Subject: Swan robot to receive our visitors

Hello,

We run a hydropower station with a busy office and exhibition hall, and we would like a robot to receive our visitors. It should look like a standing white swan, with lit turbine discs low on its flanks as a sign of what we do. It greets people, reads their passes, talks with them, shows information and leads them to a room.

It should stand about 1.5 m tall and stay within 650 mm in width and in depth, since our corridors are narrow and it has to turn on the spot. Please keep it under 70 kg. It works indoors at 1 m/s, on ramps of up to 1 in 12 and over door sills of up to 8 mm. It must run for 8 hours on a charge and find its charging station by itself.

There are open stairs in the hall. It must stop within 0.5 m from full speed, notice a stair before it gets there, and have an emergency stop that an adult can reach. When it is switched off, one person must be able to wheel it away. It must not topple on a 10 degree tilt. Visitors will lean on it, so a push of 200 N on the face or on the chest must not break anything.

We want a face with a screen of its own, and a large upright screen on the chest that can be read from about 3 m. The surface is what people will judge, so no rough joints or visible screws at the front, please. Our technicians should be able to change the battery and the wheels without taking the skin off.

We expect to place ten a year, in our own buildings and those of sister companies. This is a premium product: appearance comes before price, but the price must still make sense at ten a year.

Kind regards,
Visitor Services

---

**What the hall asks of a swan**

The working mass is 66 kg. Four cases size the robot. A 1 in 12 ramp asks 66 × 9.81 × 0.083 = 54 N, and with about 17 N of rolling resistance 71 N. An 8 mm sill asks a short, larger push. A visitor's 200 N on the lower face, 1.23 m above the floor, loads neck and frame. Stopping before a stair ties brakes, sensors and speed together.

**Six wheels that all stay down**

A balancing robot on two wheels is slim, but it falls when the emergency stop cuts its drives. A single steered wheel at one end turns the robot about its other end, which sweeps more of a narrow corridor. Two drive wheels on the middle axle with four casters turn it about its own middle, and the robot stands without power.

Rigid drive wheels would fail at the sill. The front casters' contacts lie 175 mm ahead of the axle and the rear ones 195 mm behind it, so 8 mm under the front lifts the axle by 8 × 195/370 = 4.2 mm and both tyres hang free. Each wheel therefore slides 10 mm up and down.

Two springs of 2.3 N/mm, pressed 26 mm, give each wheel 120 N. With the 3.7 kg motor, and without the slide's own weight, a tyre bears at least 156 N and grips with 94 N at a friction of 0.6. At full droop that falls to 110 N and 66 N, still 132 N for the pair. At full rise all four springs push with 331 N, less than the body's weight of about 560 N, so the casters stay down.

The tyre runs 46 mm outboard of the posts. In plain bushes 45 mm apart, with a friction of 0.2, 2 × 0.2 × 46/45 = 0.4 of its load would be lost to rubbing. So the aluminium axle block runs on sealed ball bushings and 12 mm hardened posts.

**Drive and brakes**

Each wheel is a bought 170 mm hub motor with 5 N m rated and 12 N m peak. The ramp asks 71 × 0.085/2 = 3.0 N m. At 112 rpm the robot does 1 m/s. At the sill, the 75 mm front casters, which carry about 210 N, ask 210 × tan 38° = 164 N. The tyres grip with 188 N and the motors can push with 282 N.

Spring-applied brakes of 4 N m close when their current fails. Together they pull 94 N, so the robot stops in 0.35 m plus 0.07 m of reaction. Much stronger brakes would lift the rear casters: 94 N at a centre of mass about 330 mm up is 31 N m, and they lift at about 45.

**A heavy floor and a light mast**

A 5 mm steel floor plate carries wheels, casters and the 11 kg battery, all low down. Six aluminium pillars hold a 4 mm aluminium deck with the motor driver, converters and boards. Above it stands a welded frame of 20 mm square tube, with a bent 30 mm tube as the neck.

The skin could carry the head instead, but a moulded wall strays by 0.8 mm and the neck is the skin's narrowest place. So the frame takes the push:

- The neck tube's upper limb lies 266 mm from the load: 200 × 0.266 = 53 N m on 1,155 mm³, 46 MPa.
- The 6 mm aluminium head plate sees 47 N m at the flange's edge, on 527 mm³: 90 MPa against a yield of about 240.
- Each upright sees 67 N m just above its brace, about 90 MPa against a yield of 235.

**A white skin at ten a year**

Injection tools for a shell over a metre high can't be paid back by ten robots a year. Printing it in sections leaves many joints to fill on the surface that people judge. Rotational moulding needs one simple hollow mould for each shell and gives closed, curving shapes, so body and hood are moulded in rigid PVC, which is unusual and needs a trial, and cut open on a router. The open back cover and the chest panel are vacuum formed.

The moulding's scatter shapes the rest. Hood and back cover are located by the body's seam, and the screws that tie them to the frame's tabs sit in slots with 6 mm of travel each way up and 2 mm sideways. Mounts in pods and head lie on a bed of adhesive. Wings, turbine blades and small mounts are printed, flat windows are laser cut, and the opal light rings are routed. Brackets are laser cut and folded, so ten sets need no tools.

The chest panel shows no screws: fourteen magnets of 14 N hold its 13 N. The 27 inch screen behind it hangs on a channel shimmed between the uprights.

**Seeing stairs and people**

A planar lidar looks out of a slot 148 mm above the floor, with a depth camera above it. Two laser sensors look down through the slot and meet the floor 530 mm ahead of the front casters, farther than the stopping distance. Two more look behind, where speed is held to 0.15 m/s. Down ramps the robot keeps to 0.5 m/s.

**Power, stop and leads**

With a tenth kept back, a 24 V, 40 Ah pack would last 8.2 hours at 105 W when new, but only 6 when aged to 80% and with a tenth more draw. To last 8 hours even then, it must start with 1.1 × 840/(24 × 0.9 × 0.8) = 53.5 Ah. So the pack has 55 Ah, or 1,320 Wh, in denser cells, since its bay has no room for a larger case. Aged, it still gives 950 Wh, and 950/116 W is 8.2 hours. The kept tenth feeds a yellow switch on the rear panel that frees the brakes of a robot that is switched off.

The stop button on the nape, about 1,025 mm up, has two contacts. Each opens a relay of its own in the motor supply, and either one also drops the brakes, without software. In the upper frame power rises on the left and most data leads on the right, through grommets. The motor leads hang in bows that follow the slides and let their plugs down through the floor, and the rear panel's leads have loops so that it can be laid aside. A fan and six slots in the back cover cool the torso.

**Putting the bird together**

The base is built first and the body lowered over it. Casters, wheels and lidar go in from below, where they are also changed. The frame enters through the back opening and is bolted down. Chest screen and panel follow, then head plate, hood and face. The battery slides in from the rear behind the dock panel, and the back cover closes the robot.

**Check against the brief**

- Height about 1.5 m: met, about 1,500 mm.
- Width and depth within 650 mm: met, about 560 mm over the wings and 560 mm deep. The wider stance named below takes up the full 650 mm in width.
- Under 70 kg: to be weighed. The parts add up to about 66 kg before cables, which leaves 4 kg for cables, scanner, floor lock, wider stance, pressure-sensitive edge and the bar behind the bezel's border.
- 1 m/s, 1 in 12 and turning on the spot: met, but down ramps it is held to 0.5 m/s. Is that fast enough for the buyer? In a turn the front corners sweep a circle of about 700 mm, and the wider stance more. Do the corridors have that room?
- 8 mm sill: to be tested. It rests on the assumed friction, and a polished wet floor would fail it, since the sill asks 164/312 = 0.53. Such floors call for larger front casters or a tyre with more grip.
- Stop within 0.5 m: met by calculation, 0.42 m at 66 kg and 0.44 m at the allowed 70 kg; to be tested.
- Stairs: to be tested on real edges. The map also keeps the robot a metre away from them.
- Reachable stop: met, at about 1,025 mm.
- 8 hours: to be tested. An aged pack still lasts 8.2 hours by calculation, but at an estimated average of 105 W with a tenth added.
- Finds its charger: contacts and beacon receiver are fitted; to be tested. The station itself isn't drawn yet.
- Wheeled away by one person: about 17 N; to be tested. A dead pack must first take some charge from the plug-in charger, since the brakes need current to open.
- 10 degree tilt: met on estimate. The least lever is 157 mm, which allows about 25 degrees.
- 200 N on the face: missed for a robot that stands free, since it tips before the push reaches 200 N, and a fall would break something. Neck and frame themselves bear the push. The bezel's lower border, 10.5 × 3 mm, would yield alone, so glass and display must share the load; to be tested. A steel bar behind the border must bear the push alone. Its size is to be worked out, and so is its seat, since the head's rails end 11 mm short of the border.
- 200 N on the chest: missed for a robot that stands free. At the panel's top edge a level push turns it with 200 × 0.95 = 190 N m, and its weight holds at most about 66 × 9.81 × 0.215 = 139 N m. The floor lock named below must bear this too. The formed panel and its seats are to be tested.
- Screens, pass readers, microphones and loudspeakers: fitted. Reading from 3 m is to be tested. The software that greets, talks and leads the way is still to be written.
- No screws at the front: met for a standing visitor. From low down some can be seen: two deep inside the lidar slot, and under the head two countersunk ones and four at the bottom of 8 mm holes. They need caps, which the model lacks.
- No rough joints: to be judged on the first painted shells. The main seam is 1 mm wide, with tabs behind it to keep its edges flush.
- Battery without removing the skin: met, through the dock panel, whose brackets leave 158 mm for the 150 mm pack.
- Wheels without removing the skin: met by calculation. They come out downwards with the body in place. Their leads end at the driver on the deck, which is reached only with the back cover off, so each lead has a plug about 80 mm from its axle. Bent up at a radius of 28 mm, the 7 mm lead takes 32 mm beside the axle's end. An opening cut for the slide alone would leave it 2 mm and trap it, so the floor's opening reaches 34 mm inboard of the axle. From the plug about 360 mm of lead run up to the deck, and the shortest way from there to the floor's opening is about 220 mm, so the plug can follow the wheel about 140 mm out below the floor.
- Price: not costed. Moulds, bought units and hand work must be added up for ten a year.

The main trade-off is the slim skirt. With its casters swung inwards, about 77 N sideways at the head tips the robot, so a full lean breaks no frame part but can push the robot over. So at its reception post it must lock onto the floor and bear the full 200 N, with a lock that opens by hand when the robot is off. On the way it needs a stance as wide as the allowed 650 mm, with the drop sensors aimed outside it. The front casters take 60 mm of each half to swing and can trail 22 mm inwards, so even that holds at most 77 × (325 − 60 − 22)/157 = 119 N at the head, and a full lean on the way stays a miss. This is open: the buyer must say whether the base may be wider and deeper than 650 mm, or whether visitors can be kept from leaning on a moving robot. Safe contact with people is a miss too: there is no bumper, and the robot relies on its sensors to avoid them. A safety-rated scanner in the lidar's place, with slot and floor opening enlarged for it, must halt the drives before contact and free them once the way is clear. A pressure-sensitive edge round the hem must trip the stop at a touch.

The model that follows has no floor lock, wider stance, safety scanner, pressure-sensitive edge, screw caps or bar behind the bezel's border. Still to be worked out are the lock's catch and its anchor in the floor, the caster mounts and skirt of the wider stance, the scanner's room and protective field, and how the edge passes the dock panel. All must be made, weighed and tested before release.

design.py (build123d, millimetres) builds the pieces and their assembly, and ends with product, the parts list, where each made piece names the folder of its shop programs. Part 1 of 4:

FILE: design.py
"""Swan reception robot: a differential drive base, a welded torso frame, and a skin of rotomoulded and vacuum formed shells.

The front is -y, the robot's left is +x, and the drive axle lies along x above the origin.
"""

import math
from collections import namedtuple
from functools import cache

from build123d import *


# ---------------------------------------------------------------- skin
WALL = 4
HEM = 28  # lower edge of the skirt
BOND = 0.1  # bond line
BED = 1.2  # adhesive under what a jig places on the free inside of a moulding, whose wall strays by 0.8
FIT = 0.18  # round a piece that is bonded or welded into an opening
SEAM_GAP, SEAL_DEPTH = 1, 0.8  # the foam bead in the seam lies this far under the skin
# Hood and back cover are located by the body's seam, so the whole skin floats on the frame as one: every screw between the two lies in a slot.
FLOAT, SIDE_FLOAT = 6, 2  # each way, up and sideways
# Control rows from under the hem, up the neck and round the hook to the bill: y and z of the breast side, y and z of the
# back side, half width at each, corner size at each, crown of each.
SKIN_ROWS = (
    (-289, -240, 292, -240, 263, 274, 48, 116, 30, 22),
    (-287, -110, 285, -110, 263, 268, 48, 136, 30, 22),
    (-285, 20, 278, 20, 263, 262, 48, 156, 30, 22),
    (-285, 150, 268, 150, 263, 256, 48, 176, 30, 20),
    (-282, 280, 240, 280, 263, 246, 50, 186, 28, 18),
    (-270, 390, 198, 390, 264, 231, 52, 182, 25, 14),
    (-251, 500, 146, 500, 264, 209, 53, 174, 23, 12),
    (-224, 620, 84, 620, 265, 187, 54, 160, 24, 10),
    (-191, 740, 53, 740, 267, 169, 55, 156, 28, 8),
    (-148, 850, 58, 850, 268, 158, 56, 164, 32, 8),
    (-112, 935, 73, 935, 270, 154, 56, 174, 34, 8),
    (-83, 995, 87, 995, 262, 136, 56, 184, 33, 6),
    (-56, 1045, 99, 1045, 176, 86, 62, 195, 20, 3),
    (-23, 1095, 113, 1095, 90, 52, 70, 200, 8, 1),
    (19, 1155, 138, 1155, 59, 51, 70, 200, 2, 1),
    (57, 1215, 170, 1220, 57, 56, 70, 200, 1, 1),
    (86, 1266, 216, 1298, 62, 62, 70, 200, 1, 1),
    (94, 1304, 243, 1385, 68, 66, 70, 200, 0, 0),
    (93, 1324, 222, 1468, 83, 77, 70, 120, 0, 0),
    (85, 1331, 156, 1506, 96, 90, 70, 88, 0, 0),
    (68, 1327, 63, 1492, 103, 101, 70, 66, 0, 0),
    (42, 1314, 15, 1452, 107, 107, 70, 38, 0, 0),
    (12, 1286, -15, 1404, 107, 107, 70, 30, 0, 0),
    (-26, 1248, -55, 1340, 107, 107, 60, 30, 0, 0),
    (-63, 1196, -105, 1260, 107, 107, 50, 26, 0, 0),
    (-92, 1167, -135, 1212, 101, 101, 48, 28, 0, 0),
    (-110, 1147, -156, 1174, 71, 71, 48, 48, 0, 0),
)
BILL_TIP = (-136, 1155)
SECTION_SPANS = 12  # from the middle of the breast to the middle of the back
PATCH_XS, PATCH_YS, PATCH_ZS = (95, -95), (-160, -60, 60), (380, 700, 970, 1140)  # the body's faces are divided here, with no step or crease
COVER_FOOT, COVER_TOP = 248, 945  # the back cover's lower and upper seams
# The main seam in side view (y, z, corner radius), from the bill over the cheek and down the flank.
SEAM = ((-160, 1106, 0), (55, 1450, 80), (183, 1417, 66), (159, 1311, 200), (40, 1039, 600), (-62, 673, 990),
        (-45, 403, 88), (109, 380, 165), (189, COVER_FOOT, 18), (330, COVER_FOOT, 0))
SEAM_TAB = (20, 16, 3)
BODY_TABS, HOOD_TABS, NAPE_TAB_X = (1100, 1170, 1420, 1545), (605, 645, 685), 20  # along the seam from its start

RING_Z, RING_X = 198, 273  # centre and face of the light rings
POD_R, POD_DRAFT, POD_BLEND, POD_BORE = 138, 25, 18, 269
RING_D, RING_BORE, RING_DEPTH, RING_REBATE, RING_LAND = 268, 238, 12, 5, 3.5
RING_FLANGE, RING_SPIGOT = 3, 263
LIGHT_R, LIGHT_STRINGS, LIGHTS_A_STRING = 122.3, 20, 6
LEAD_HOLE = (0, 126, 10)  # x, y and diameter, behind the light board
RUNNER_D, RUNNER_WALL, RUNNER_BACK, BLADES, HUB_D, HUB_DEPTH, HUB_THREAD = 215, 2.5, 26, 10, 54, 5, 11
RUNNER_SCREW_R, CUP_ANGLES = 97, (0, 90, 180, 270)  # a screw in the middle of each quarter of the cup
BLADE_CENTRE, BLADE_R, BLADE_ARC, BLADE_RAMP = (25, 70), 70, (-98, -20), 42
RIM_D, RIM_T, RIM_DEPTH, RIM_BEVEL = 232, 3, 4, 2.5
CUP_WALL, CUP_CONE, RING_PLAY, TAPE = 4, (3.5, 11), 0.3, 0.15

SLOT_Z, SLOT_HEIGHT, SLOT_END, SLOT_PLAY = 148, 22, -175, 0.3
SLOT_BRACKET_X, SLOT_BRACKET_W, SLOT_BRACKET_SCREWS = 110, 24, (18, 32)
WINDOW_Z, WINDOW_SIZE, WINDOW_Y, WINDOW_T = 209, (118, 37), -276.5, 3
WINDOW = Plane((0, WINDOW_Y, WINDOW_Z), x_dir=(1, 0, 0), z_dir=(0, -1, 0))
WINDOW_LAP, WINDOW_LAND, WINDOW_FRAME, WINDOW_DEPTH = 3, 0.8, 7, 10
WINDOW_OPENING, WINDOW_PLAY = WINDOW_FRAME + FIT, 0.3  # the play on each side takes up the paint and the printed frame's scatter
CHEST = Plane((0, -185.5, 559), x_dir=(1, 0, 0)).rotated((90 - 13, 0, 0))  # the display's front, leaning back 13
SURROUND_SIZE, SURROUND_RISE, SURROUND_CORNER = (388, 726), 43, 6
SCREEN_SIZE, SCREEN_CORNER = (336, 596), 3
SCREEN_LAP, SCREEN_LAP_CORNER, SCREEN_DEPTH, MASK_T, MASK_SQUEEZE = 8, 16, WALL + 0.25, 6, 0.5
PANEL_SEAT, PANEL_SEAT_LAP = (30, 24, 9), 12.5
PANEL_SEAT_X, PANEL_SEAT_YS, PANEL_END_SEATS = 205, (-295, -170, -20, 170, 330), ((70, -331), (45, 417))  # on the chest plane, mirrored
MAGNET, MAGNET_X, KEEPER = (8, 4), -16.5, (10, 18, 2)  # 14 N each
READER_X, READER_Z, READER_SIZE, READER_LAP = 90, 908, (100, 80), 4
READER_REBATE, READER_WINDOW_T = 2.5, 2
GRILLE_Y, GRILLE_PITCH, GRILLE_SLOT = 463, 7, 2  # on the chest plane
GRILLE_ROWS = {  # row: (x, length) of each slot, mirrored
    0: ((0, 9), (12.5, 8), (24, 7), (34, 4.5), (41, 2)),
    1: ((6.5, 9), (18.5, 7), (28, 4.5), (35, 2)),
    2: ((0, 9), (11.5, 7), (21, 4.5), (27.5, 2)),
}
EYE_Y, EYE_D = 501, 9  # camera hole, on the chest plane
COVER_SCREWS = ((155, 291), (198, 492), (169, 695), (150, 900))  # x, z
NAPE_SCREW, COUNTERSINK = (141, 982), {3: 7.4, 4: 9.8}
SHELL_BOSS = (80, 1000)  # x, z
WING_SCREWS = ((-44, 882), (-86, 761))  # y, z
FEATHERS = (((266, 4, 930), (233, -47, 887), 66), ((274, -21, 864), (237, -66, 827), 60), ((264, -47, 803), (235, -89, 761), 56))  # tip, middle, width
FEATHER_T, FEATHER_ROLL = 29, 36
VENT_Z, VENT_SIZE, VENT_PITCH, VENTS = 560, (120, 5), 14, 6
STOP_Z, STOP_HOLE, STOP_TRAVEL = 1024, 22.5, 4
PAD, BOSS_D, BOSS_HEIGHT = 3, 18, 15
HEM_BLOCK, HEM_SCREW_Y, HEM_SLOT = (30, 24, 16), -4, 10

FACE = Plane((0, 15, 1452), x_dir=(1, 0, 0), z_dir=(0, -8, 5))  # leans back 32
HEAD_SEAM = -35  # below the face
GLASS_SIZE, GLASS_Y, GLASS_CORNER, GLASS_TOP = (180, 261), -147, 32, -3
GLASS_T, GLASS_ROOM, BEZEL_T, BEZEL_PLAY = 2, 0.3, 3, 0.4
BEZEL_Z = GLASS_TOP - GLASS_T - BEZEL_T
FACE_SCREEN, FACE_SCREEN_Y, FACE_PANEL = (136, 214), -160, (144, 226, 6)
FACE_CAMERA, FACE_EYES, FACE_EYE_D = (48, -32), ((0, -32), (66, -36)), 3
FACE_BOX, FACE_BOX_Y = (70, 30, 8), -150  # the display's sockets
EAR_Y, EAR_PITCH, EAR_COLUMNS, EAR_HOLE = -97.5, 6, (4.5, 10.5, 16.5), 3
EAR_ROWS = ((15, 15, 15), (15, 13, 11))  # holes in each column of the hood, and of the body
SPEAKER, SPEAKER_Y, SPEAKER_X = (20, 48, 30), -88, 94
RAIL_X, RAIL_SCREW_YS, RAIL_ENDS, RAIL_EDGE, RAIL_FLANGE, BEZEL_PEG = 80, (-132, -233), (-50, -256), 99, 8.5, 16
HEAD_SCREWS = [(x, y) for x in (RAIL_X, -RAIL_X) for y in RAIL_SCREW_YS]
HEAD_PLATE_Z, HEAD_PLATE_T, HEAD_BOSS_D, CHIN_HOLE, CHIN_DEPTH = -40, 6, 13, 8, 56
CRADLE_Z, CRADLE_T, CRADLE_BAR, CRADLE_BOSS = HEAD_PLATE_Z - HEAD_PLATE_T, 4, (15, 9), 18
CRADLE_KEEL = ((-120, -32.5), (-183, -22), (-245, -17.5))  # y, z of the arc that blunts its rails
HOOK_HOLE, THROAT_HOLE_Y = (45, -126), -120  # x, z and y on the face's frame
YOKE_BAR, YOKE_LEG, YOKE_YS, HOOK_INSERT_DEPTH = 16, (42.5, -122.5), (-64, 86), WALL + 1.5
YOKE_RELIEF = (78, 10)  # between the feet, which so stand clear of the hook's tightest bend
KEY_X, KEY_Y, KEY_Z, KEY_SIZE = 103.2, -185, HEAD_SEAM + 1.5, (42, 10)
KEY_HOLDER, KEY_SCREWS, RAIL_BEAM = (16, 26), 16, 12
KEY_SWITCH, KEY_SWITCH_X, KEY_STEM, KEY_GRIP, KEY_TRAVEL = (12, 9, 7), 88, 4, 4.5, 1
PORT_Y, PORT_Z, PORT_SIZE = -298, -59, (28, 8)
PORT_BODY, PORT_NOSE = (34, 14, 10), 6

# ---------------------------------------------------------------- base
WASHERS = {4: (9, 4.3, 0.8), 5: (10, 5.3, 1), 6: (12, 6.4, 1.6), 10: (20, 10.5, 2), 12: (24, 13, 2.5)}  # ISO 7089
THICK_WASHER = (12, 4.3, 1.6)  # DIN 7349 M4, which bridges a slot
WAVE_WASHER = (9, 4.3, 0.5)  # DIN 137 M4
FLOOR_Z, FLOOR_T, DECK_Z, DECK_T = 31, 5, 230, 4
EDGE_BREAK = 0.3  # on both sides of the floor plate's outline and openings
FLOOR_TOP, DECK_TOP = FLOOR_Z + FLOOR_T, DECK_Z + DECK_T
FLOOR_OUTLINE = ((100, -272, 300), (255, -252, 48), (255, 135, 100), (208, 212, 80), (130, 264, 100))  # x, y, corner radius; mirrored
DECK_OUTLINE = ((228, -228, 20), (228, 95, 40), (155, 196, 40), (70, 230, 30))
WHEEL_D, WHEEL_W, TRACK, AXLE_D, AXLE_FLATS = 170, 50, 400, 16, 13
AXLE_Z = WHEEL_D / 2
MOTOR_D, MOTOR_BEARING, MOTOR_BEARING_ZS = 140, (35, 17, 10), (-23, 11)  # two 6003 bearings
# Each brake gives 4 N m when its current is off, and a 5 degree ramp asks 2.4. With 70 ms for sensor, relays and brakes, the robot stops
# from 1 m/s in 0.42 m. It goes down ramps at 0.5 m/s and stops in 0.24 m; it reverses at 0.15 m/s and stops in 0.02 m.
BRAKE_D, BRAKE_ZS, BRAKE_DISC = 82, (-7, 8), (36, 3)
TRAVEL = 10
POST_X, POST_Y, POST_D, POST_PLAY = 154, 45, 12, 0.04
POSTS = [(side * POST_X, y) for side in (1, -1) for y in (-POST_Y, POST_Y)]
BLOCK, BLOCK_Z, BLOCK_CORNER, CAP = (36, 124, 75), 56, 6, (36, 52, 12)
CAP_Z, CAP_GAP, CAP_SCREWS, CAP_SCREW_DEPTH = AXLE_Z - AXLE_FLATS / 2, 0.5, (20, 34), 18
NOTCH_W, NOTCH_DEPTH = CAP[1] + 3, CAP_Z + CAP_GAP - BLOCK_Z
GROOVE_W, GROOVE_DEPTH = AXLE_D + 0.1, AXLE_Z + AXLE_FLATS / 2 - BLOCK_Z
BUSH, BUSH_PLAY, POST_ROOM, BUFFER_T = (21, 12, 30), 0.06, 15.5, 10  # LM12UU ball bushings, two on each post
# 2.3 N/mm and 60 N each: a tyre bears 159 N and grips with 95. An 8 mm sill asks 164 N of the two at the front casters, 135 N at the rear ones.
SPRING_WIRE, SPRING_D, SPRING_COILS, SPRING_FREE, SPRING_FITTED = 2.2, 24, 10, 88, 62
SPRING_Z = BLOCK_Z + BLOCK[2] + WASHERS[12][2]
POST_SHOULDER, POST_THREAD = SPRING_Z + SPRING_FITTED - FLOOR_TOP, 10
POST_STUD = DECK_Z - FLOOR_TOP - 1  # the thread ends 11 above the washer on a free spring
POST_PILOT, POST_TAP, POST_FLATS = (9, 4.5), 18, (7, 7)  # pilot: its hole in the floor plate, and length; flats: across, and length
POST_PIN, POST_PIN_PLAY = (6, 4.5), 0.2  # its hole in the deck, and length
POST_LENGTH = POST_STUD + POST_PIN[1]
SEAT_FLANGE, SEAT_SPIGOT, SEAT_BORES = (26, 4), 18, (12.2, 10.2)
# The rear pair lifts at 45 N m. The brakes ask 31, and the driver's ramps are set to 1.2 m/s2, which asks 26.
Caster = namedtuple("Caster", "d width height trail holes screw plate race well x y")
FRONT_CASTER, REAR_CASTER = Caster(75, 24, 100, 22, 45, 6, 2.5, 50, 128, 193, -197), Caster(50, 20, 70, 18, 38, 5, 2, 42, 92, 175, 177)
CORNER_T, CORNER_W, CORNER_FOOT, CORNER_SCREWS = 4, 64, 34, (24, 36)  # screws: from the leg, and apart
BRIDGE_T, BRIDGE_W, BRIDGE_FOOT, BRIDGE_SCREWS, BRIDGE_TURN = 3, 56, 28, (128, 36), 50
BATTERY, BATTERY_Y, BATTERY_PLAY = (150, 300, 140), 20, 2.5
BATTERY_SOCKET, BATTERY_PLUG, PLUG_DEPTH, PLUG_GRIP = (34, 80), (21, 10, 30), 10, 0.05  # XT90
STRAP_PITCH, STRAP_W, STRAP_T, STRAP_SCREW_X = 190, 25, 3, 94
STRAP_PAD, PAD_FITTED, STRAP_LINER = (100, 20, 6), 4, (100, 20, 3)
BATTERY_STOP, BATTERY_STOP_SCREWS = (110, 36, 44), (24, 80)  # width, foot and leg; screws: from the leg, and apart
SHEET = 2
STANDOFFS = [(side * x, y) for x, y in ((128, -105), (128, 105), (98, 202)) for side in (1, -1)]
STANDOFF_AF, PILLAR_LENGTH, PILLAR_THREAD = 16, DECK_Z - FLOOR_TOP, 16
LIDAR_Y, LIDAR_Z, LIDAR_D, LIDAR_SCREWS = -210, 127, 56, (36, 24)
LIDAR_BRACKET_W, LIDAR_WALL, LIDAR_FOOT, LIDAR_FOOT_SCREWS = 44, 26, 52, (26, 16)  # wall and foot: behind the lidar's axis
DEPTH_CAMERA, DEPTH_CAMERA_Y, DEPTH_SCREWS, CAMERA_FEET = (90, 25, 25), -235, 45, (60, -218)
DOCK = Plane((0, 265.5, 110), x_dir=(-1, 0, 0), z_dir=(0, 10, 1))
DOCK_SIZE, DOCK_T, DOCK_CORNER = (200, 160), 4, 8
DOCK_RIB, DOCK_RIB_YS = (152, 10), (-62, 13, 76)
DOCK_SCREW_X, DOCK_SCREW_YS, DOCK_BRACKET, DOCK_BRACKET_SCREWS = 89, (-40, 55), (20, 50, 4), (25, 41)
STRIP, STRIP_YS, STRIP_SCREWS, LUG_WINDOW, LUG = (100, 14, 5), (-32, -4), 70, (26, 10.5), (9, 0.8, 8.5)  # lug: ring, thickness, reach
SWITCH_AT, SWITCH_HOLE, SOCKET_AT, SOCKET_D = (-26, 38), (22, 30), (28, 38), 16
RELEASE_AT, RELEASE_HOLE = (1, 33), (13, 19)
SONAR_D, SONARS_AT, SENSOR_D, BEACON_AT, SENSOR_LENGTH, SENSOR_NUT = 18, ((-60, 50), (60, 50)), 12, (2, 60), 35, 4
# The drop sensors' beams: where the left one starts, and how far it is turned outward and dipped.
# The front ones leave by the lidar slot and meet the floor 530 ahead of the casters and 98 outside them. They read 590 on the level
# and 780 over a 5 degree crest, and trip beyond 820 (a step of 80) or without an echo.
FRONT_BEAM, BEAM_SLOT, FRONT_DROP_LENGTH = ((195, -160, 191), 10, 19), (44, 14), 55
DROP_BRACKET_W, DROP_BRACKET_END, DROP_BRACKET_SCREWS = 30, 14, (18, 32)
# The rear ones look out of the dock panel and meet the floor 250 behind the casters and 30 outside them.
REAR_BEAM, DROP_WELL, DROP_RECESS = ((65, 269, 74), 38, 18), (22, 16), 13  # well: outside and bore
CABLE_HOLE = 32
DECK_WAYS = ((55, -85), (-55, -85), (34, 204), (-34, 204))
POWER_BOARD, POWER_AT = (150, 132), (0, 114)
CONTROL_BOARD, CONTROL_AT = (110, 80), (0, 0)
BOARD_T, BOARD_LIFT, BOARD_MARGIN = 1.6, 8, 5
# Terminals and plugs on the two boards: x, y from the board's middle.
POWER_PLUGS = {"battery": (14, 57), "switch": (-12, 18), "dock": (36, 57), "charge": (-56, 57), "motor": (-68, -31), "12 V": (48, -24), "5 V": (62, -24),
               "enable": (-28, -59), "stop B": (-18, -59), "stop A": (-8, -59), "inhibit": (2, -59), "link": (24, -59), "brakes": (46, -59), "release": (59, -59)}
CONTROL_PLUGS = {"link": (8, 33), "CAN": (-47, 0), "host": (0, -33), "left ring": (36, -33), "right ring": (-36, -33), "left front drop": (19, -33), "right front drop": (-19, -33),
                 "left sonar": (48, 22), "right sonar": (48, 9), "beacon": (48, -4), "left rear drop": (39, 22), "right rear drop": (39, 9), "key": (48, -17)}
DRIVER, DRIVER_AT, DRIVER_SCREWS = (97, 150, 31), (-175, -15), (60, 138)
CONVERTER, CONVERTERS_AT, CONVERTER_SCREWS = (74, 74, 32), ((175, 30), (175, -65)), 64
FUSE_BLOCK, FUSE_BLOCK_AT, FUSE_BLOCK_SCREWS = (48, 74, 28), (161, 107), 64
FUSE_PITCH, FUSE_TERMINAL_X = (20, 10), 19.5
FUSE_GROUPS = {  # each group has its own feed; a row has a left and a right fuse, and the rows run from the front
    "5 V": (("face display", "lidar"),),
    "12 V": (("reception computer", "navigation computer"), ("chest display", "fan"), ("router", "amplifier"), ("USB hub", "spare"))}
FUSE_ROWS = [row for rows in FUSE_GROUPS.values() for row in rows]
BRACKET_T = 3
BRACKET_FOOT, BRACKET_SCREWS = 50, (27, 43)  # from the cover bracket's bend

# ---------------------------------------------------------------- torso frame
TAB_W, TAB_END, BOSS_TAB_W = 30, 10, 50
TAB_SLOT = 4 + 2 * SIDE_FLOAT
CLIP_W, CLIP_T, CLIP_NOSE, CLIP_COLLAR = 14, 0.6, 9, (6, 4)  # U-type clip nut M4
TUBE, TUBE_WALL, TUBE_CORNER, UPRIGHT_X, UPRIGHT_Y = 20, 2, 3, 100, -40
FOOT, FOOT_Y, FOOT_SCREWS = (36, 280, 4), 50, (18, 256)
FRAME_Z = DECK_TOP + FOOT[2]
BRACE_FOOT_Y, BRACE_ANGLE = 140, 42
TRAY_Z, WAIST_Z, BREAST_Z, SHOULDER_Z = 470, 672, 878, 960
TRAY_OUTLINE = ((170, -135, 10), (195, 0, 60), (140, 100, 60), (70, 135, 60))
WAIST_OUTLINE = ((165, -75, 10), (165, -35, 15), (95, 25, 40), (50, 40, 40))
BREAST_OUTLINE = ((150, -94, 8), (155, -12, 30), (70, 35, 60))
SHOULDER_OUTLINE = ((135, -51, 10), (145, 0, 30), (70, 55, 50))
COMPUTER, COMPUTERS_AT, COMPUTER_SCREWS = (112, 104, 36), ((60, 50), (-60, 50)), (30, 64)
COMPUTER_PORTS, USB_SOCKET = [(y, z) for z in (8, 21) for y in (-36, -18, 0)], (13, 6, 6)  # in both side faces
FAN, FAN_T, FAN_AT, FAN_SCREWS = 80, 25, (0, -85), 71.5  # 80 mm fan
TRAY_WAYS = ((140, -40), (-140, -40))
RISER_WAYS = ((62, -15), (-62, -15))  # power on the left, signals on the right
ROUTER, ROUTER_AT, ROUTER_SCREWS = (76, 56, 22), (0, -5), 56
USB_HUB, USB_HUB_AT, USB_HUB_SCREWS, USB_HUB_XS = (100, 30, 20), (0, -54), 80, range(-39, 40, 13)
STOP_SOCKET_AT = (25, 16)
DISPLAY, DISPLAY_HUMP, VESA = (360, 630, 28), (200, 240, 20), 100  # VESA 100, M4
DISPLAY_BOLT_ZS, SLEEVE_D, SLEEVE_WALL, SLEEVE_LENGTH = (520, 590), 10, 2, 19
VIDEO_AT, VIDEO_WINDOW = (0, 20), (44, 24)  # for an HDMI plug
DISPLAY_SHIM, HEAD_SHIM = (20, 36, 2), 3  # their thicknesses are picked at fitting
SPINE_D, SPINE_WALL, SPINE_BEND, SPINE_LEAN, SPINE_END_Y, SPINE_REACH = 30, 2, 60, 28, 6, 152
SPINE_FLANGE, SPINE_SCREWS = (70, 60, 6), (52, 42)
HEAD_PLATE_OUTLINE = ((90, -247, 8), (90, -118, 8), (52, -109, 15), (38, 38, 6))
AMPLIFIER, AMPLIFIER_Y, AMPLIFIER_SCREWS = (60, 44, 12), -100, 48
READER, READER_SCREWS, READER_DEPTH = (56, 42, 12), 46, 20
MICROPHONES, MICROPHONE_SCREWS, EYE_CAMERA, EYE_SCREWS, SENSOR_DEPTH = (88, 30, 8), 34, (32, 20, 11), 24, 17
EYE_MOUNT, EYE_LENS = (34, 20, 9), 14
EAR_T = 3  # mounting flange of the bought units

CLEARANCE = {3: 3.4, 4: 4.5, 5: 5.5, 6: 6.6}
CLINCH = {3: (4.2, 6.3, 1.5), 4: (5.4, 7.9, 2), 5: (6.4, 8.7, 2), 6: (8.7, 11, 4)}  # hole, body diameter and height
STANDOFF_D = {3: 4.2, 4: 7.1}
INSERT = {3: 6, 4: 8}  # length
HEADS = {"ISO4762": {4: (7, 4, 3), 5: (8.5, 5, 4), 6: (10, 6, 5)},
         "ISO7380": {3: (5.7, 1.65, 2), 4: (7.6, 2.2, 2.5), 5: (9.5, 2.75, 3), 6: (10.5, 3.3, 4)},
         "ISO10642": {3: (6.72, 1.86, 2), 4: (8.96, 2.48, 2.5)}, "ISO7045": {3: (5.6, 2.4, 0)}, "TAPPING": {3.9: (7.4, 3.24, 0)}}  # diameter, height, key
LOCK_NUTS = {5: (8, 4.7, 6.2)}  # across flats, hexagon, height
NUTS = {10: (16, 10, 8.4)}  # ISO 4032: across flats, thread, height
PANEL_NUTS = {12: 17, 16: 19, 18: 24, 22: 27}  # across flats
SIDES, HANDS = (1, -1), ("left", "right")
UP = (Align.CENTER, Align.CENTER, Align.MIN)
DOWN = (Align.CENTER, Align.CENTER, Align.MAX)


# ================================================================ the skin
def half_section(yf, zf, yb, zb, wf, wb, rf, rb, cf, cb):
    """Control points of half a section: crowned breast, corner, flank, corner, crowned back."""
    depth = math.hypot(yb - yf, zb - zf)
    flank = depth - cf - cb
    front = min(rf, 0.46 * flank)
    ends = []
    for w, other, r, b, crown in ((wf, wb, rf, front, cf), (wb, wf, rb, min(rb, 0.92 * flank - front), cb)):
        a = min(r, 0.9 * w)
        ends.append([(x, crown * (x / w) ** 2 / depth) for x in (0, (w - a) / 2, w - a, w - 0.57 * a)]
                    + [(w + (other - w) * d / flank, (crown + d) / depth) for d in (0.57 * b, b)])
    ahead, behind = ends[0], [(x, 1 - f) for x, f in ends[1][::-1]]
    middle = [(p + q) / 2 for p, q in zip(ahead[-1], behind[0])]
    return [(x, yf + (yb - yf) * f, zf + (zb - zf) * f) for x, f in (*ahead, middle, *behind)]


@cache
def skin_net():
    net = [half_section(*row) for row in SKIN_ROWS]
    tip = [(0.55 * x, *BILL_TIP) for x, _, _ in net[-1]]
    net += [tip, [tuple(2 * t - p for t, p in zip(*pair)) for pair in zip(tip, net[-1])]]
    return [[(-row[1][0], *row[1][1:]), *row, (-row[-2][0], *row[-2][1:])] for row in net]


def weights(at, count):
    """First control point, weights and their slopes of a uniform cubic B-spline."""
    first = min(int(at), count - 4)
    t = at - first
    return (first, ((1 - t) ** 3 / 6, t ** 3 / 2 - t * t + 2 / 3, (t + t * t - t ** 3) / 2 + 1 / 6, t ** 3 / 6),
            (-(1 - t) ** 2 / 2, 1.5 * t * t - 2 * t, t + 0.5 - 1.5 * t * t, t * t / 2))


def skin_point(along, around, depth):
    net = skin_net()
    (i, ws, ds), (j, wt, dt) = weights(along, len(net)), weights(around, len(net[0]))
    point, up, across = (Vector([sum(a * b * net[i + m][j + n][c] for m, a in enumerate(u) for n, b in enumerate(v)) for c in range(3)])
                         for u, v in ((ws, wt), (ds, wt), (ws, dt)))
    return point - across.cross(up).normalized() * depth


def skin_curve(along, depth, flat=False):
    """The left half of a section, at that depth under the skin."""
    steps = [k / 2 for k in range(2 * SECTION_SPANS + 1)]
    points = [skin_point(along, t, depth) for t in steps]
    if flat:
        normal = (points[-1] - points[0]).cross(Vector(1, 0, 0)).normalized()
        points = [p - normal * normal.dot(p - points[0]) for p in points]
    ends = [Vector(way * 100 * skin_point(along, t, depth).X, 0, 0) for way, t in ((1, 0.01), (-1, SECTION_SPANS - 0.01))]
    return Edge.make_spline(points, ends, parameters=steps, scale=False)


@cache
def hull(depth=0):
    """The whole swan as one solid, at that depth under the skin."""
    last = len(SKIN_ROWS) - 1
    stations = [k / 3 for k in range(3 * last)] + [last - 0.22] + [last - 0.1] * (abs(depth) < 1)
    curves = [skin_curve(s, depth, s in (stations[0], stations[-1])) for s in stations]
    return Solid.make_loft([Wire([curve, curve.mirror(Plane.YZ)]) for curve in curves])


def on_skin(start, way, depth=0):
    """The tangent plane where a line from outside first meets the skin: z outward, x level."""
    point, normal = min(hull(depth).find_intersection_points(Axis(start, way)), key=lambda hit: (hit[0] - Vector(start)).length)
    return Plane(point, x_dir=Vector(0, 0, 1).cross(normal), z_dir=normal)


@cache
def on_flank(side, y, z):
    return on_skin((400 * side, y, z), (-side, 0, 0))


@cache
def on_back(x, z):
    return on_skin((x, 400, z), (0, -1, 0))


@cache
def on_breast(x, z):
    return on_skin((x, -400, z), (0, 1, 0))


@cache
def pod(depth=0):
    """The collar round the left light ring: a cone that blends into the flank."""
    draft, spokes = math.radians(POD_DRAFT), []
    for k in range(36):
        out = Vector(0, math.cos(k * math.pi / 18), math.sin(k * math.pi / 18))
        normal = out * math.cos(draft) + Vector(math.sin(draft), 0, 0)
        down = out * math.sin(draft) - Vector(math.cos(draft), 0, 0)
        top = Vector(RING_X, 0, RING_Z) + out * POD_R - down * 12
        ball = on_skin(top + normal * POD_BLEND, down, 0.3 - POD_BLEND)
        blend = [ball.origin - (normal * (6 - f) + ball.z_dir * f).normalized() * (POD_BLEND + depth) for f in range(7)]
        spokes.append([top - out * depth / math.cos(draft), *blend, Vector(RING_X / 2, blend[-1].Y, blend[-1].Z)])
    rings = [Wire([Edge.make_spline(list(ring), periodic=True, parameters=list(range(37)))]) for ring in zip(*spokes)]
    bands = [Shell.make_loft(some) for some in (rings[:2], rings[1:-1], rings[-2:])]
    return Solid(Shell([Face(rings[0]), *(face for band in bands for face in band.faces()), Face(rings[-1])]))


@cache
def seam_line():
    with BuildLine() as seam:
        FilletPolyline([p[:2] for p in SEAM], radius=[p[2] for p in SEAM[1:-1]])
    return seam.wire()


@cache
def behind_seam(grow):
    """Side view of all that lies behind and above the main seam."""
    with BuildSketch() as region:
        with BuildLine():
            add(seam_line())
            Polyline(SEAM[-1][:2], (SEAM[-1][0], 1600), (-260, 1600), (-260, SEAM[0][1]), SEAM[0][:2])
        make_face()
        offset(amount=grow, kind=Kind.INTERSECTION)
    return Plane.YZ * region.face()


def across(face):
    """A side view drawn right through the robot."""
    return Solid.extrude(Pos(-400, 0, 0) * face, (800, 0, 0))


def grid(width, length, *middles):
    """The corners of a rectangle round each middle; a pair if it has no width or no length."""
    corners = dict.fromkeys((x * width / 2 + 0, y * length / 2 + 0) for y in SIDES for x in SIDES)
    return [(mx + x, my + y) for mx, my in middles or [(0, 0)] for x, y in corners]


def holes(d, points):
    with Locations(*points):
        Circle(d / 2, mode=Mode.SUBTRACT)


def mirrored(corners):
    """The outline through the left-hand corners (x, y, radius) and their mirror images."""
    whole = [*corners, *((-x, y, r) for x, y, r in corners[::-1])]
    with BuildSketch() as outline:
        with BuildLine():
            FilletPolyline([p[:2] for p in whole], radius=[p[2] for p in whole], close=True)
        make_face()
    return outline.sketch


# ---------------------------------------------------------------- openings, each on the plane that it is cut from
@cache
def surround_outline(grow=0):
    with BuildSketch() as outline:
        with Locations((0, SURROUND_RISE)):
            RectangleRounded(*(v + 2 * grow for v in SURROUND_SIZE), SURROUND_CORNER + grow)
    return outline.sketch


@cache
def screen_outline(grow=0, corner=SCREEN_CORNER):
    with BuildSketch() as outline:
        RectangleRounded(*(v + 2 * grow for v in SCREEN_SIZE), corner)
    return outline.sketch


@cache
def reader_outline(grow=0):
    with BuildSketch() as outline:
        Circle(READER_SIZE[0] / 2 + grow)
        Rectangle(2 * READER_SIZE[0], READER_SIZE[1] + 2 * grow, mode=Mode.INTERSECT)
        fillet(outline.vertices().filter_by(lambda v: abs(v.Y) > 1), 10 + grow)
    return outline.sketch


@cache
def grille():
    with BuildSketch() as slots:
        for row in range(-2, 3):
            for x, length in GRILLE_ROWS[abs(row)]:
                with Locations(*((at, GRILLE_Y + row * GRILLE_PITCH) for at in {x, -x})):
                    SlotOverall(length, GRILLE_SLOT) if length > GRILLE_SLOT else Circle(GRILLE_SLOT / 2)
    return slots.sketch


@cache
def slot_outline():
    """Side view of the lidar slot, with room for its floor and roof."""
    with BuildSketch() as outline:
        with Locations((SLOT_END + WALL + SLOT_PLAY - 100, SLOT_Z + SLOT_HEIGHT / 2)):
            RectangleRounded(200, SLOT_HEIGHT + 2 * (WALL + SLOT_PLAY), 1.5)
    return outline.sketch


@cache
def vents():
    with BuildSketch() as slots:
        with Locations(*((0, VENT_Z + k * VENT_PITCH) for k in range(VENTS))):
            SlotOverall(*VENT_SIZE)
    return slots.sketch


def cover_spots():
    return [on_back(side * x, z) for x, z in COVER_SCREWS for side in SIDES]


def nape_spots():
    return [on_back(side * NAPE_SCREW[0], NAPE_SCREW[1]) for side in SIDES]


def boss_spots():
    """Where the two bosses behind the breast meet their tabs: upright, so that a key reaches the screws from the back."""
    walls = [on_breast(side * SHELL_BOSS[0], SHELL_BOSS[1]) for side in SIDES]
    return [Plane(wall.origin + (0, BOSS_HEIGHT - (WALL + BOND) / wall.z_dir.Y, 0), x_dir=(1, 0, 0), z_dir=(0, -1, 0)) for wall in walls]


def boss_places():
    """Each boss, turned so that its slanted foot lies on the breast."""
    normals = [on_breast(side * SHELL_BOSS[0], SHELL_BOSS[1]).z_dir for side in SIDES]
    return [Plane(spot.origin, x_dir=(normal.X, 0, normal.Z), z_dir=spot.z_dir) for spot, normal in zip(boss_spots(), normals)]


@cache
def panel_spots():
    """The seats of the chest panel, behind the edge of the body's opening: x points away from the panel."""
    spots = []
    for side in SIDES:
        for x, y in (*PANEL_END_SEATS, *((PANEL_SEAT_X, y) for y in PANEL_SEAT_YS)):
            wall = on_skin(CHEST.from_local_coords((side * x, y, 100)), -CHEST.z_dir, WALL)
            away = wall.x_dir * side if x == PANEL_SEAT_X else wall.y_dir * math.copysign(1, y)
            spots.append(Plane(wall.origin, x_dir=away, z_dir=wall.z_dir).offset(-3 * BOND))
    return spots


def wing_spots(side):
    return [on_flank(side, y, z) for y, z in WING_SCREWS]


def reader_spots():
    return [on_breast(side * READER_X, READER_Z) for side in SIDES]


@cache
def hem_spots(side):
    """The blocks that hold one side of the body on the floor plate: y points out of the wall."""
    z, spots = FLOOR_TOP + HEM_BLOCK[2] / 2, []
    for wall, gap in ((on_breast(side * 70, z), 0.2), (on_flank(side, -110, z), 0.2), (on_flank(side, 80, z), 0.3), (on_back(side * 118, z), -0.6)):
        out = Vector(wall.z_dir.X, wall.z_dir.Y, 0).normalized()
        middle = wall.origin - out * (WALL + gap + HEM_BLOCK[1] / 2)
        spots.append(Plane((middle.X, middle.Y, FLOOR_TOP), x_dir=out.cross(Vector(0, 0, 1))))
    return spots


def bedded(skin, size=SEAM_TAB):
    """A flat piece's place behind the curved wall, which its corners just clear."""
    corners = [on_skin(skin.from_local_coords((x, y, 30)), -skin.z_dir, WALL).origin for x, y in grid(*(v - 2 for v in size[:2]))]
    return skin.offset(min(-WALL - BOND / 4, *(skin.to_local_coords(corner).Z for corner in corners)))


@cache
def seam_spots(distances):
    """Inside the skin on the main seam, left and right: x runs along the seam."""
    seam, spots = seam_line(), []
    for distance in distances:
        point, way = seam @ (distance / seam.length), seam % (distance / seam.length)
        for side in SIDES:
            wall = on_flank(side, point.X, point.Y)
            spots.append(bedded(Plane(wall.origin, x_dir=wall.z_dir.cross(Vector(0, -way.Y, way.X)), z_dir=wall.z_dir)))
    return spots


def turned(profile):
    """A profile of (radius, z) turned about z."""
    with BuildPart() as part:
        with BuildSketch(Plane.XZ):
            Polygon(*profile, align=None)
        revolve(axis=Axis.Z)
    return part.part


def countersinks(spots, d=4):
    """Holes for countersunk screws that lie a little under the skin."""
    bore, rim = CLEARANCE[d] / 2, COUNTERSINK[d] / 2
    cut = turned([(0, -1.5 * WALL), (bore, -1.5 * WALL), (bore, bore - rim), (rim + 1, 1), (0, 1)])
    return [spot.location * cut.solid().transform_geometry(Matrix()) for spot in spots]


def ear_points():
    """The patch of sound holes in each side of the head: y, z on the face's frame."""
    return [(EAR_Y + (row - (count - 1) / 2) * EAR_PITCH, HEAD_SEAM + side * column)
            for side, counts in zip(SIDES, EAR_ROWS) for column, count in zip(EAR_COLUMNS, counts) for row in range(count)]


def ear_holes():
    return [FACE.location * Solid.make_cylinder(EAR_HOLE / 2, 20, Plane((side * (KEY_X - 8), y, z), z_dir=(side, 0, 0))) for y, z in ear_points() for side in SIDES]


@cache
def key_outline(grow=0):
    with BuildSketch(Plane.YZ.offset(KEY_X - 5)) as outline:
        with Locations((KEY_Y, KEY_Z)):
            SlotOverall(*(v + 2 * grow for v in KEY_SIZE))
    return FACE.location * outline.sketch.face()


@cache
def glass_outline(grow=0):
    with BuildSketch() as outline:
        with Locations((0, GLASS_Y)):
            RectangleRounded(*(v + 2 * grow for v in GLASS_SIZE), GLASS_CORNER + grow)
    return outline.sketch


@cache
def window_outline(grow=0):
    with BuildSketch(Plane.XZ.offset(250)) as outline:
        with Locations((0, WINDOW_Z)):
            SlotOverall(*(v + 2 * grow for v in WINDOW_SIZE))
    return outline.sketch


@cache
def dock_opening():
    """The battery's way out, cut through the hem."""
    with BuildSketch(Plane.XZ.offset(-DOCK.origin.Y)) as outline:
        with Locations((0, DOCK.origin.Z - DOCK_CORNER)):
            RectangleRounded(DOCK_SIZE[0] + SEAM_GAP, DOCK_SIZE[1] + SEAM_GAP + 2 * DOCK_CORNER, DOCK_CORNER + SEAM_GAP / 2)
    return outline.sketch.face()


@cache
def port_outline(grow=0):
    with BuildSketch() as outline:
        SlotOverall(*(v + 2 * grow for v in PORT_SIZE))
    return outline.face()


def hook_spots():
    return [on_skin(FACE.from_local_coords((side * HOOK_HOLE[0], -140, HOOK_HOLE[1])), FACE.y_dir) for side in SIDES]


def chin_points():
    return [*HEAD_SCREWS, (0, THROAT_HOLE_Y)]


# ---------------------------------------------------------------- shells
@cache
def hull_with_pods(depth=0):
    return hull(depth).fuse(pod(depth), pod(depth).mirror(Plane.YZ))


def in_patches(part):
    shell = part.shell()
    for plane, offsets in ((Plane.XY, PATCH_ZS), (Plane.YZ, PATCH_XS), (Plane.ZX, PATCH_YS)):
        for distance in offsets:
            shell, = shell.split(plane.offset(distance), Keep.ALL)
    return Solid(shell)


def make_body():
    """Skirt, flanks, breast, throat and chin in one moulding."""
    with BuildPart() as body:
        add(hull_with_pods())
        with Locations((0, 0, HEM)):
            Box(2 * RING_X, 800, 1600, align=UP, mode=Mode.INTERSECT)
        add(hull_with_pods(WALL), mode=Mode.SUBTRACT)
        with Locations(*facing_out(RING_X, RING_Z)):  # bored, whatever the wall's thickness
            Cylinder(POD_BORE / 2, 2 * WALL, rotation=(0, 0, 5), mode=Mode.SUBTRACT)
        add(across(behind_seam(SEAM_GAP / 2)), mode=Mode.SUBTRACT)
        add(across(Plane.YZ * slot_outline().face()), mode=Mode.SUBTRACT)
        with BuildSketch(CHEST.offset(-25)):
            add(surround_outline())
        extrude(amount=100, mode=Mode.SUBTRACT)
        with BuildSketch(CHEST.offset(-70)):
            add(grille())
            with Locations((0, EYE_Y)):
                Circle(EYE_D / 2)
        extrude(amount=80, mode=Mode.SUBTRACT)
        extrude(window_outline(WINDOW_OPENING), 50, mode=Mode.SUBTRACT)
        extrude(dock_opening(), 25, both=True, mode=Mode.SUBTRACT)
        with Locations(*wing_spots(1), *wing_spots(-1)):
            Cylinder(CLEARANCE[4] / 2, 3 * WALL, mode=Mode.SUBTRACT)
        add(countersinks(hook_spots(), 3), mode=Mode.SUBTRACT)
        extrude(FACE.location * Pos(0, PORT_Y, PORT_Z) * port_outline(FIT), 8, both=True, mode=Mode.SUBTRACT)
        with Locations(*(FACE.location * Pos(x, y, HEAD_PLATE_Z) for x, y in chin_points())):
            Cylinder(CHIN_HOLE / 2, CHIN_DEPTH, rotation=(0, 0, 90), align=DOWN, mode=Mode.SUBTRACT)
        extrude(key_outline(SEAM_GAP / 2), 15, dir=(1, 0, 0), mode=Mode.SUBTRACT)
        add(ear_holes(), mode=Mode.SUBTRACT)
    return in_patches(body.part)


def behind_and(low, high):
    """The room behind the main seam between two heights."""
    return across(behind_seam(-SEAM_GAP / 2)) & Solid.make_box(800, 800, high - low, Plane((-400, -400, low)))


def make_hood():
    """Nape, crown and face in one moulding."""
    with BuildPart() as hood:
        add(hull())
        add(behind_and(COVER_TOP + SEAM_GAP / 2, 1550), mode=Mode.INTERSECT)
        add(hull(WALL), mode=Mode.SUBTRACT)
        extrude(FACE.offset(-15) * glass_outline(BEZEL_PLAY).face(), 20, mode=Mode.SUBTRACT)
        with Locations(on_back(0, STOP_Z)):
            Cylinder(STOP_HOLE / 2, 5 * WALL, mode=Mode.SUBTRACT)
        add(countersinks(nape_spots()), mode=Mode.SUBTRACT)
        extrude(key_outline(SEAM_GAP / 2), 15, dir=(1, 0, 0), mode=Mode.SUBTRACT)
        add(ear_holes(), mode=Mode.SUBTRACT)
    return hood.part


def make_back_cover():
    with BuildPart() as cover:
        add(hull())
        add(behind_and(0, COVER_TOP - SEAM_GAP / 2), mode=Mode.INTERSECT)
        add(hull(WALL), mode=Mode.SUBTRACT)
        with BuildSketch(Plane.XZ):
            add(vents())
        extrude(amount=-200, mode=Mode.SUBTRACT)
        add(countersinks(cover_spots()), mode=Mode.SUBTRACT)
    return cover.part


def make_seam_seal():
    """A bead of foam on the body's edge, as hood and back cover squeeze it."""
    with BuildPart() as seal:
        add(hull(SEAL_DEPTH))
        add(across((behind_seam(SEAM_GAP / 2) - behind_seam(-SEAM_GAP / 2)).face()), mode=Mode.INTERSECT)
        add(hull(WALL), mode=Mode.SUBTRACT)
        extrude(key_outline(SEAM_GAP / 2), 15, dir=(1, 0, 0), mode=Mode.SUBTRACT)
    return seal.part


@cache
def make_seam_tab():
    """Bonded behind one edge of a seam; the other edge rides up its lead-in and lies flush on it."""
    with BuildPart() as tab:
        Box(*SEAM_TAB, align=DOWN)
        chamfer(tab.edges().group_by(Axis.Z)[-1], 1)
    return tab.part


def on_chest(shape):
    return CHEST.to_local_coords(shape)


def make_surround():
    with BuildPart() as surround:
        with BuildSketch(Plane.XY.offset(-25)):
            add(surround_outline(-SEAM_GAP / 2))
            add(screen_outline(), mode=Mode.SUBTRACT)
        extrude(amount=100)
        add(on_chest(hull()), mode=Mode.INTERSECT)
        add(on_chest(hull(WALL)), mode=Mode.SUBTRACT)
        for spot in reader_spots():
            seat = Plane(CHEST.location.inverse() * spot.offset(-READER_REBATE).location)
            extrude(seat * reader_outline().face(), 10, mode=Mode.SUBTRACT)
            extrude(seat * reader_outline(-READER_LAP).face(), -10, mode=Mode.SUBTRACT)
    return surround.part


def make_screen_cover():
    """Laps behind the surround, whose edge makes the step round the screen."""
    with BuildPart() as cover:
        with BuildSketch(Plane.XY.offset(-8)):
            add(screen_outline(SCREEN_LAP, SCREEN_LAP_CORNER))
        extrude(amount=80)
        add(on_chest(hull()), mode=Mode.INTERSECT)
        add(on_chest(hull(WALL)), mode=Mode.SUBTRACT)
    return cover.part

def screen_mask(half_length, *lines):
    """A wall of black foam between the screen cover and the display's frame, along the lines (a point for each distance from the middle)."""
    def height(at):
        hits = [CHEST.to_local_coords(on_skin(CHEST.from_local_coords((*line(at), 100)), -CHEST.z_dir, WALL).origin).Z for line in lines]
        return round(sum(hits) / len(hits) - SCREEN_DEPTH, 1)

    crown = [(k * half_length / 4, height(k * half_length / 4 + 0.01)) for k in range(-4, 5)]
    with BuildPart() as mask:
        with BuildSketch():
            with BuildLine():
                for k in range(0, len(crown) - 2, 2):
                    ThreePointArc(*crown[k:k + 3])
                Polyline(crown[-1], (half_length, -MASK_SQUEEZE), (-half_length, -MASK_SQUEEZE), crown[0])
            make_face()
        extrude(amount=MASK_T, dir=(0, 0, 1))
    return mask.part


@cache
def make_side_mask():
    return screen_mask(SCREEN_SIZE[1] / 2 + MASK_T, lambda y: ((SCREEN_SIZE[0] + MASK_T) / 2, y))


@cache
def make_end_mask():
    y = (SCREEN_SIZE[1] + MASK_T) / 2
    return screen_mask(SCREEN_SIZE[0] / 2, lambda x: (x, y), lambda x: (x, -y))


@cache
def make_reader_window():
    with BuildPart() as window:
        extrude(reader_outline(-0.3), READER_WINDOW_T)
    return window.part


@cache
def make_panel_seat():
    """Laps behind the chest panel, takes a push on it and carries its magnet."""
    length, width, height = PANEL_SEAT
    start = MAGNET_X - 6
    with BuildPart() as seat:
        with BuildSketch(Plane.XY.offset(BOND)):
            with Locations((start + length / 2, 0)):
                RectangleRounded(length, width, 2)
        extrude(amount=-height - BOND)
        with Locations((start + PANEL_SEAT_LAP / 2, 0)):
            Box(PANEL_SEAT_LAP, width, 2 * KEEPER[2], mode=Mode.SUBTRACT)
        with Locations((MAGNET_X, 0)):
            Cylinder(MAGNET[0] / 2 + 0.2, KEEPER[2] + MAGNET[1], align=DOWN, mode=Mode.SUBTRACT)
    return seat.part


@cache
def make_keeper():
    """Bonded to the chest panel while that is held flush."""
    with BuildPart() as keeper:
        with BuildSketch():
            RectangleRounded(*KEEPER[:2], 2)
        extrude(amount=KEEPER[2])
    return keeper.part


def make_window_frame():
    """The bevelled recess in front of the depth camera, with a rebate behind for its window; z points ahead from the window's face.

    The mould can't draw the recess, so it is a piece that is bonded in flush and filled before painting
    """
    with BuildPart() as frame:
        with BuildSketch(Plane.XY.offset(-WINDOW_DEPTH)):
            with Locations((0, FIT - WINDOW_PLAY)):  # it is bedded on the opening's sill, and the adhesive fills the play above
                SlotOverall(*(v + 2 * (WINDOW_OPENING - WINDOW_PLAY) for v in WINDOW_SIZE))
        extrude(amount=2 * WINDOW_DEPTH)
        add(WINDOW.to_local_coords(hull()), mode=Mode.INTERSECT)
        with BuildSketch():
            SlotOverall(*(v + 2 * (WINDOW_LAP + FIT) for v in WINDOW_SIZE))
        extrude(amount=-WINDOW_DEPTH, mode=Mode.SUBTRACT)
        with BuildSketch() as mouth:
            SlotOverall(*WINDOW_SIZE)
        extrude(amount=WINDOW_LAND, mode=Mode.SUBTRACT)
        extrude(Pos(0, 0, WINDOW_LAND) * mouth.face(), 6, taper=-45, mode=Mode.SUBTRACT)
    return frame.part


def make_camera_window():
    with BuildPart() as window:
        with BuildSketch():
            SlotOverall(*(v + 2 * WINDOW_LAP for v in WINDOW_SIZE))
        extrude(amount=WINDOW_T)
    return window.part


# ---------------------------------------------------------------- the face, built on its own plane
def key_screws():
    return grid(0, KEY_SCREWS, (KEY_SWITCH_X - KEY_HOLDER[0] / 2, KEY_Y))


def head_hull(depth):
    return FACE.to_local_coords(hull(depth))


def adhesive_bed(xs, ys, zs, under=None):
    """The adhesive between the head's wall and a piece, within these limits."""
    with BuildPart() as bed:
        with Locations(tuple(sum(ends) / 2 for ends in (xs, ys, zs))):
            Box(*(abs(a - b) for a, b in (xs, ys, zs)))
        add(head_hull(WALL + BOND), mode=Mode.INTERSECT)
        add(under or head_hull(WALL + BED - BOND), mode=Mode.SUBTRACT)
    return bed.part


@cache
def make_left_head_rail():
    """Bedded along the hood's wall: the bezel lies on it, and its bosses stand on the head plate."""
    inside, length, middle = RAIL_X - HEAD_BOSS_D / 2 - 0.5, RAIL_ENDS[0] - RAIL_ENDS[1], sum(RAIL_ENDS) / 2
    beam, edge = (KEY_SWITCH_X - inside, length), (Align.MIN, Align.CENTER, Align.MAX)
    with BuildPart() as rail:
        with Locations((inside, middle, BEZEL_Z)):
            Box(RAIL_EDGE - inside, length, RAIL_FLANGE, align=edge)
            Box(*beam, RAIL_BEAM, align=edge)
        add(head_hull(WALL + BED), mode=Mode.INTERSECT)
        with Locations(*upright(key_screws(), BEZEL_Z)):
            CounterSinkHole(CLEARANCE[3] / 2, COUNTERSINK[3] / 2, counter_sink_angle=90)
        with Locations(*((RAIL_X, y, BEZEL_Z) for y in RAIL_SCREW_YS)):
            Cylinder(HEAD_BOSS_D / 2, BEZEL_Z - HEAD_PLATE_Z, align=DOWN)
            Cylinder(CLEARANCE[4] / 2, BEZEL_Z - HEAD_PLATE_Z, align=DOWN, mode=Mode.SUBTRACT)
            Cylinder(STANDOFF_D[4] / 2 + 0.25, BEZEL_PEG - BEZEL_T + 1, align=DOWN, mode=Mode.SUBTRACT)
            Cone(STANDOFF_D[4] / 2 + 0.25, STANDOFF_D[4] / 2 + 1, 0.75, align=DOWN, mode=Mode.SUBTRACT)
            with Locations((0, 0, BEZEL_T - BEZEL_PEG - 1)):
                Cone(CLEARANCE[4] / 2, STANDOFF_D[4] / 2 + 0.25, 2, align=DOWN, mode=Mode.SUBTRACT)
    return rail.part


def make_right_head_rail():
    with BuildPart() as rail:
        mirror(make_left_head_rail(), about=Plane.YZ)
    return rail.part


def make_rail_bed(side):
    return adhesive_bed((side * RAIL_X, side * RAIL_EDGE), RAIL_ENDS, (BEZEL_Z - BED, BEZEL_Z - RAIL_FLANGE))


def make_crown_yoke():
    """The two screws in the hook of the neck draw its legs onto the body. It is bedded into the hood's crown while they hold it."""
    (x, z), (foot, arch) = YOKE_LEG, YOKE_YS
    with BuildPart() as yoke:
        with BuildSketch(Plane.XY.offset(z)):
            with Locations((0, foot)):
                Rectangle(2 * x + YOKE_BAR, 200, align=(Align.CENTER, Align.MIN))
                Rectangle(*YOKE_RELIEF, mode=Mode.SUBTRACT)
            with Locations((0, arch)):
                RectangleRounded(2 * x - YOKE_BAR, 200, 12, align=(Align.CENTER, Align.MAX), mode=Mode.SUBTRACT)
        extrude(amount=YOKE_BAR / 2, both=True)
        add(head_hull(WALL + BOND), mode=Mode.INTERSECT)
        add(Pos(0, -2 * BED) * head_hull(WALL + BOND), mode=Mode.INTERSECT)  # one bed for both walls
        with Locations(*(FACE.location.inverse() * spot.location for spot in hook_spots())):
            Cylinder(2, HOOK_INSERT_DEPTH + INSERT[3] + 2, align=DOWN, mode=Mode.SUBTRACT)
    return yoke.part


def make_yoke_bed():
    (x, z), half = YOKE_LEG, YOKE_BAR / 2
    return adhesive_bed((-x - half, x + half), (YOKE_YS[1], 200), (z - half, z + half), Pos(0, BOND - 2 * BED) * head_hull(WALL + BOND))


def make_chin_cradle():
    """Bedded into the chin: the head's four screws clamp it under the head plate."""
    size, middle = (2 * RAIL_X, RAIL_SCREW_YS[0] - RAIL_SCREW_YS[1]), sum(RAIL_SCREW_YS) / 2
    with BuildPart() as cradle:
        with BuildSketch():
            with Locations(*grid(size[0], 0, (0, middle))):
                SlotCenterToCenter(size[1], BOSS_D, rotation=90)
        extrude(amount=-40)
        add(Pos(0, 0, -CRADLE_Z) * head_hull(WALL + BED), mode=Mode.INTERSECT)
        with BuildSketch(Plane.YZ):
            with BuildLine():
                ThreePointArc(*CRADLE_KEEL)
                Polyline(CRADLE_KEEL[0], (CRADLE_KEEL[0][0], -40), (CRADLE_KEEL[2][0], -40), CRADLE_KEEL[2])
            make_face()
            for y, out, depth in zip(RAIL_SCREW_YS, SIDES, (CRADLE_BOSS, CRADLE_BAR[1])):  # flat round the screws' holes
                with Locations((y + out * (BOSS_D - CHIN_HOLE), -depth)):
                    Rectangle(2 * BOSS_D, 40, align=(Align.CENTER, Align.MAX))
        extrude(amount=size[0], both=True, mode=Mode.SUBTRACT)
        with BuildSketch():
            with Locations((0, middle)):
                RectangleRounded(*(v + CRADLE_BAR[0] for v in size), 3)
                Rectangle(*(v - CRADLE_BAR[0] for v in size), mode=Mode.SUBTRACT)
        extrude(amount=-CRADLE_BAR[1])
        with Locations(*((x, y, -CRADLE_T) for x, y in HEAD_SCREWS)):
            Cylinder(CHIN_HOLE / 2, 40, align=DOWN, mode=Mode.SUBTRACT)
            Cylinder(CLEARANCE[4] / 2, CRADLE_T, align=UP, mode=Mode.SUBTRACT)
    return cradle.part


def make_cradle_bed(side):
    return adhesive_bed([side * RAIL_X + way * CRADLE_BAR[0] / 2 for way in SIDES], (RAIL_SCREW_YS[0] - CHIN_HOLE, RAIL_SCREW_YS[1] + CHIN_HOLE), (CRADLE_Z, CRADLE_Z - 40))


def make_key_holder():
    """Screwed under the left rail. With the face off it comes out inward with switch and cap, which frees the hood."""
    with BuildPart() as holder:
        with BuildSketch():
            RectangleRounded(*KEY_HOLDER, 2)
        extrude(amount=KEY_Z - KEY_SWITCH[1] / 2 - BEZEL_Z + RAIL_BEAM)
        with Locations(*grid(0, KEY_SCREWS)):
            Cylinder(2, INSERT[3] + 3.5, align=DOWN, mode=Mode.SUBTRACT)
    return holder.part


def make_side_key():
    """The cap of the start key in the head's left side, bonded on the stem of its switch."""
    with BuildPart() as key:
        with BuildSketch():
            SlotOverall(*KEY_SIZE)
        extrude(amount=WALL)
        Cylinder(KEY_STEM, KEY_GRIP, align=DOWN)
        with Locations((0, 0, -1)):
            Cylinder(KEY_STEM / 2 + 0.1, KEY_GRIP, align=DOWN, mode=Mode.SUBTRACT)
    return key.part


def make_face_bezel():
    """Carries glass, display and camera as one module, which the head's four screws draw onto the rails."""
    with BuildPart() as bezel:
        with BuildSketch():
            add(glass_outline())
            with Locations((0, FACE_SCREEN_Y)):
                Rectangle(*FACE_SCREEN, mode=Mode.SUBTRACT)
            holes(4.5, [FACE_CAMERA])
            holes(FACE_EYE_D, FACE_EYES)
            holes(STANDOFF_D[4], HEAD_SCREWS)
        extrude(amount=BEZEL_T)
    return bezel.part


# ---------------------------------------------------------------- wings
@cache
def make_left_wing():
    """Three flat feathers that sweep out, up and back from the flank."""
    with BuildPart() as wing:
        for tip, middle, width in FEATHERS:
            quill = Vector(tip) - Vector(middle)
            frame = Plane(middle, x_dir=quill.cross(Vector(1, 0, 0)).cross(quill), z_dir=quill)
            stretch = Matrix([[width / 2, 0, 0, 0], [0, FEATHER_T / 2, 0, 0], [0, 0, quill.length, 0]])
            add(frame.location * Rot(0, 0, FEATHER_ROLL + 180) * Solid.make_sphere(1).transform_geometry(stretch))
        add(hull(-BOND), mode=Mode.SUBTRACT)
        with Locations(*wing_spots(1)):
            Cylinder(1.6, 23, mode=Mode.SUBTRACT)
    return wing.part


def make_right_wing():
    with BuildPart() as wing:
        mirror(make_left_wing(), about=Plane.YZ)
    return wing.part


# ---------------------------------------------------------------- light rings and turbines: z out of the ring's face
def runner_screws():
    return [(RUNNER_SCREW_R * math.cos(a), RUNNER_SCREW_R * math.sin(a)) for a in map(math.radians, CUP_ANGLES)]


def cup_cone(gap):
    """Radius and z at both ends of a cone that lies so far inside the pod's wall."""
    draft = math.radians(POD_DRAFT)
    return [(POD_R - (WALL + gap) / math.cos(draft) + depth * math.tan(draft), -depth) for depth in CUP_CONE]


def ring_cup_profile():
    """The cone is bedded into the pod from inside. Board, ring and turbine go in from outside."""
    shelf, back = -RING_DEPTH - BOARD_T - TAPE, -RUNNER_BACK - CUP_WALL
    (front, _), (wide, _) = cup_cone(BED)
    mouth, bore, hole = RING_SPIGOT / 2 + RING_PLAY, RUNNER_D / 2 + RING_PLAY, RUNNER_SCREW_R - 8
    return [(front, -CUP_CONE[0]), (wide, -CUP_CONE[1]), (wide, shelf - CUP_WALL), (wide - RUNNER_BACK - shelf, back), (hole, back),
            (hole, -RUNNER_BACK), (bore, -RUNNER_BACK), (bore, shelf), (mouth, shelf), (mouth, -CUP_CONE[0])]
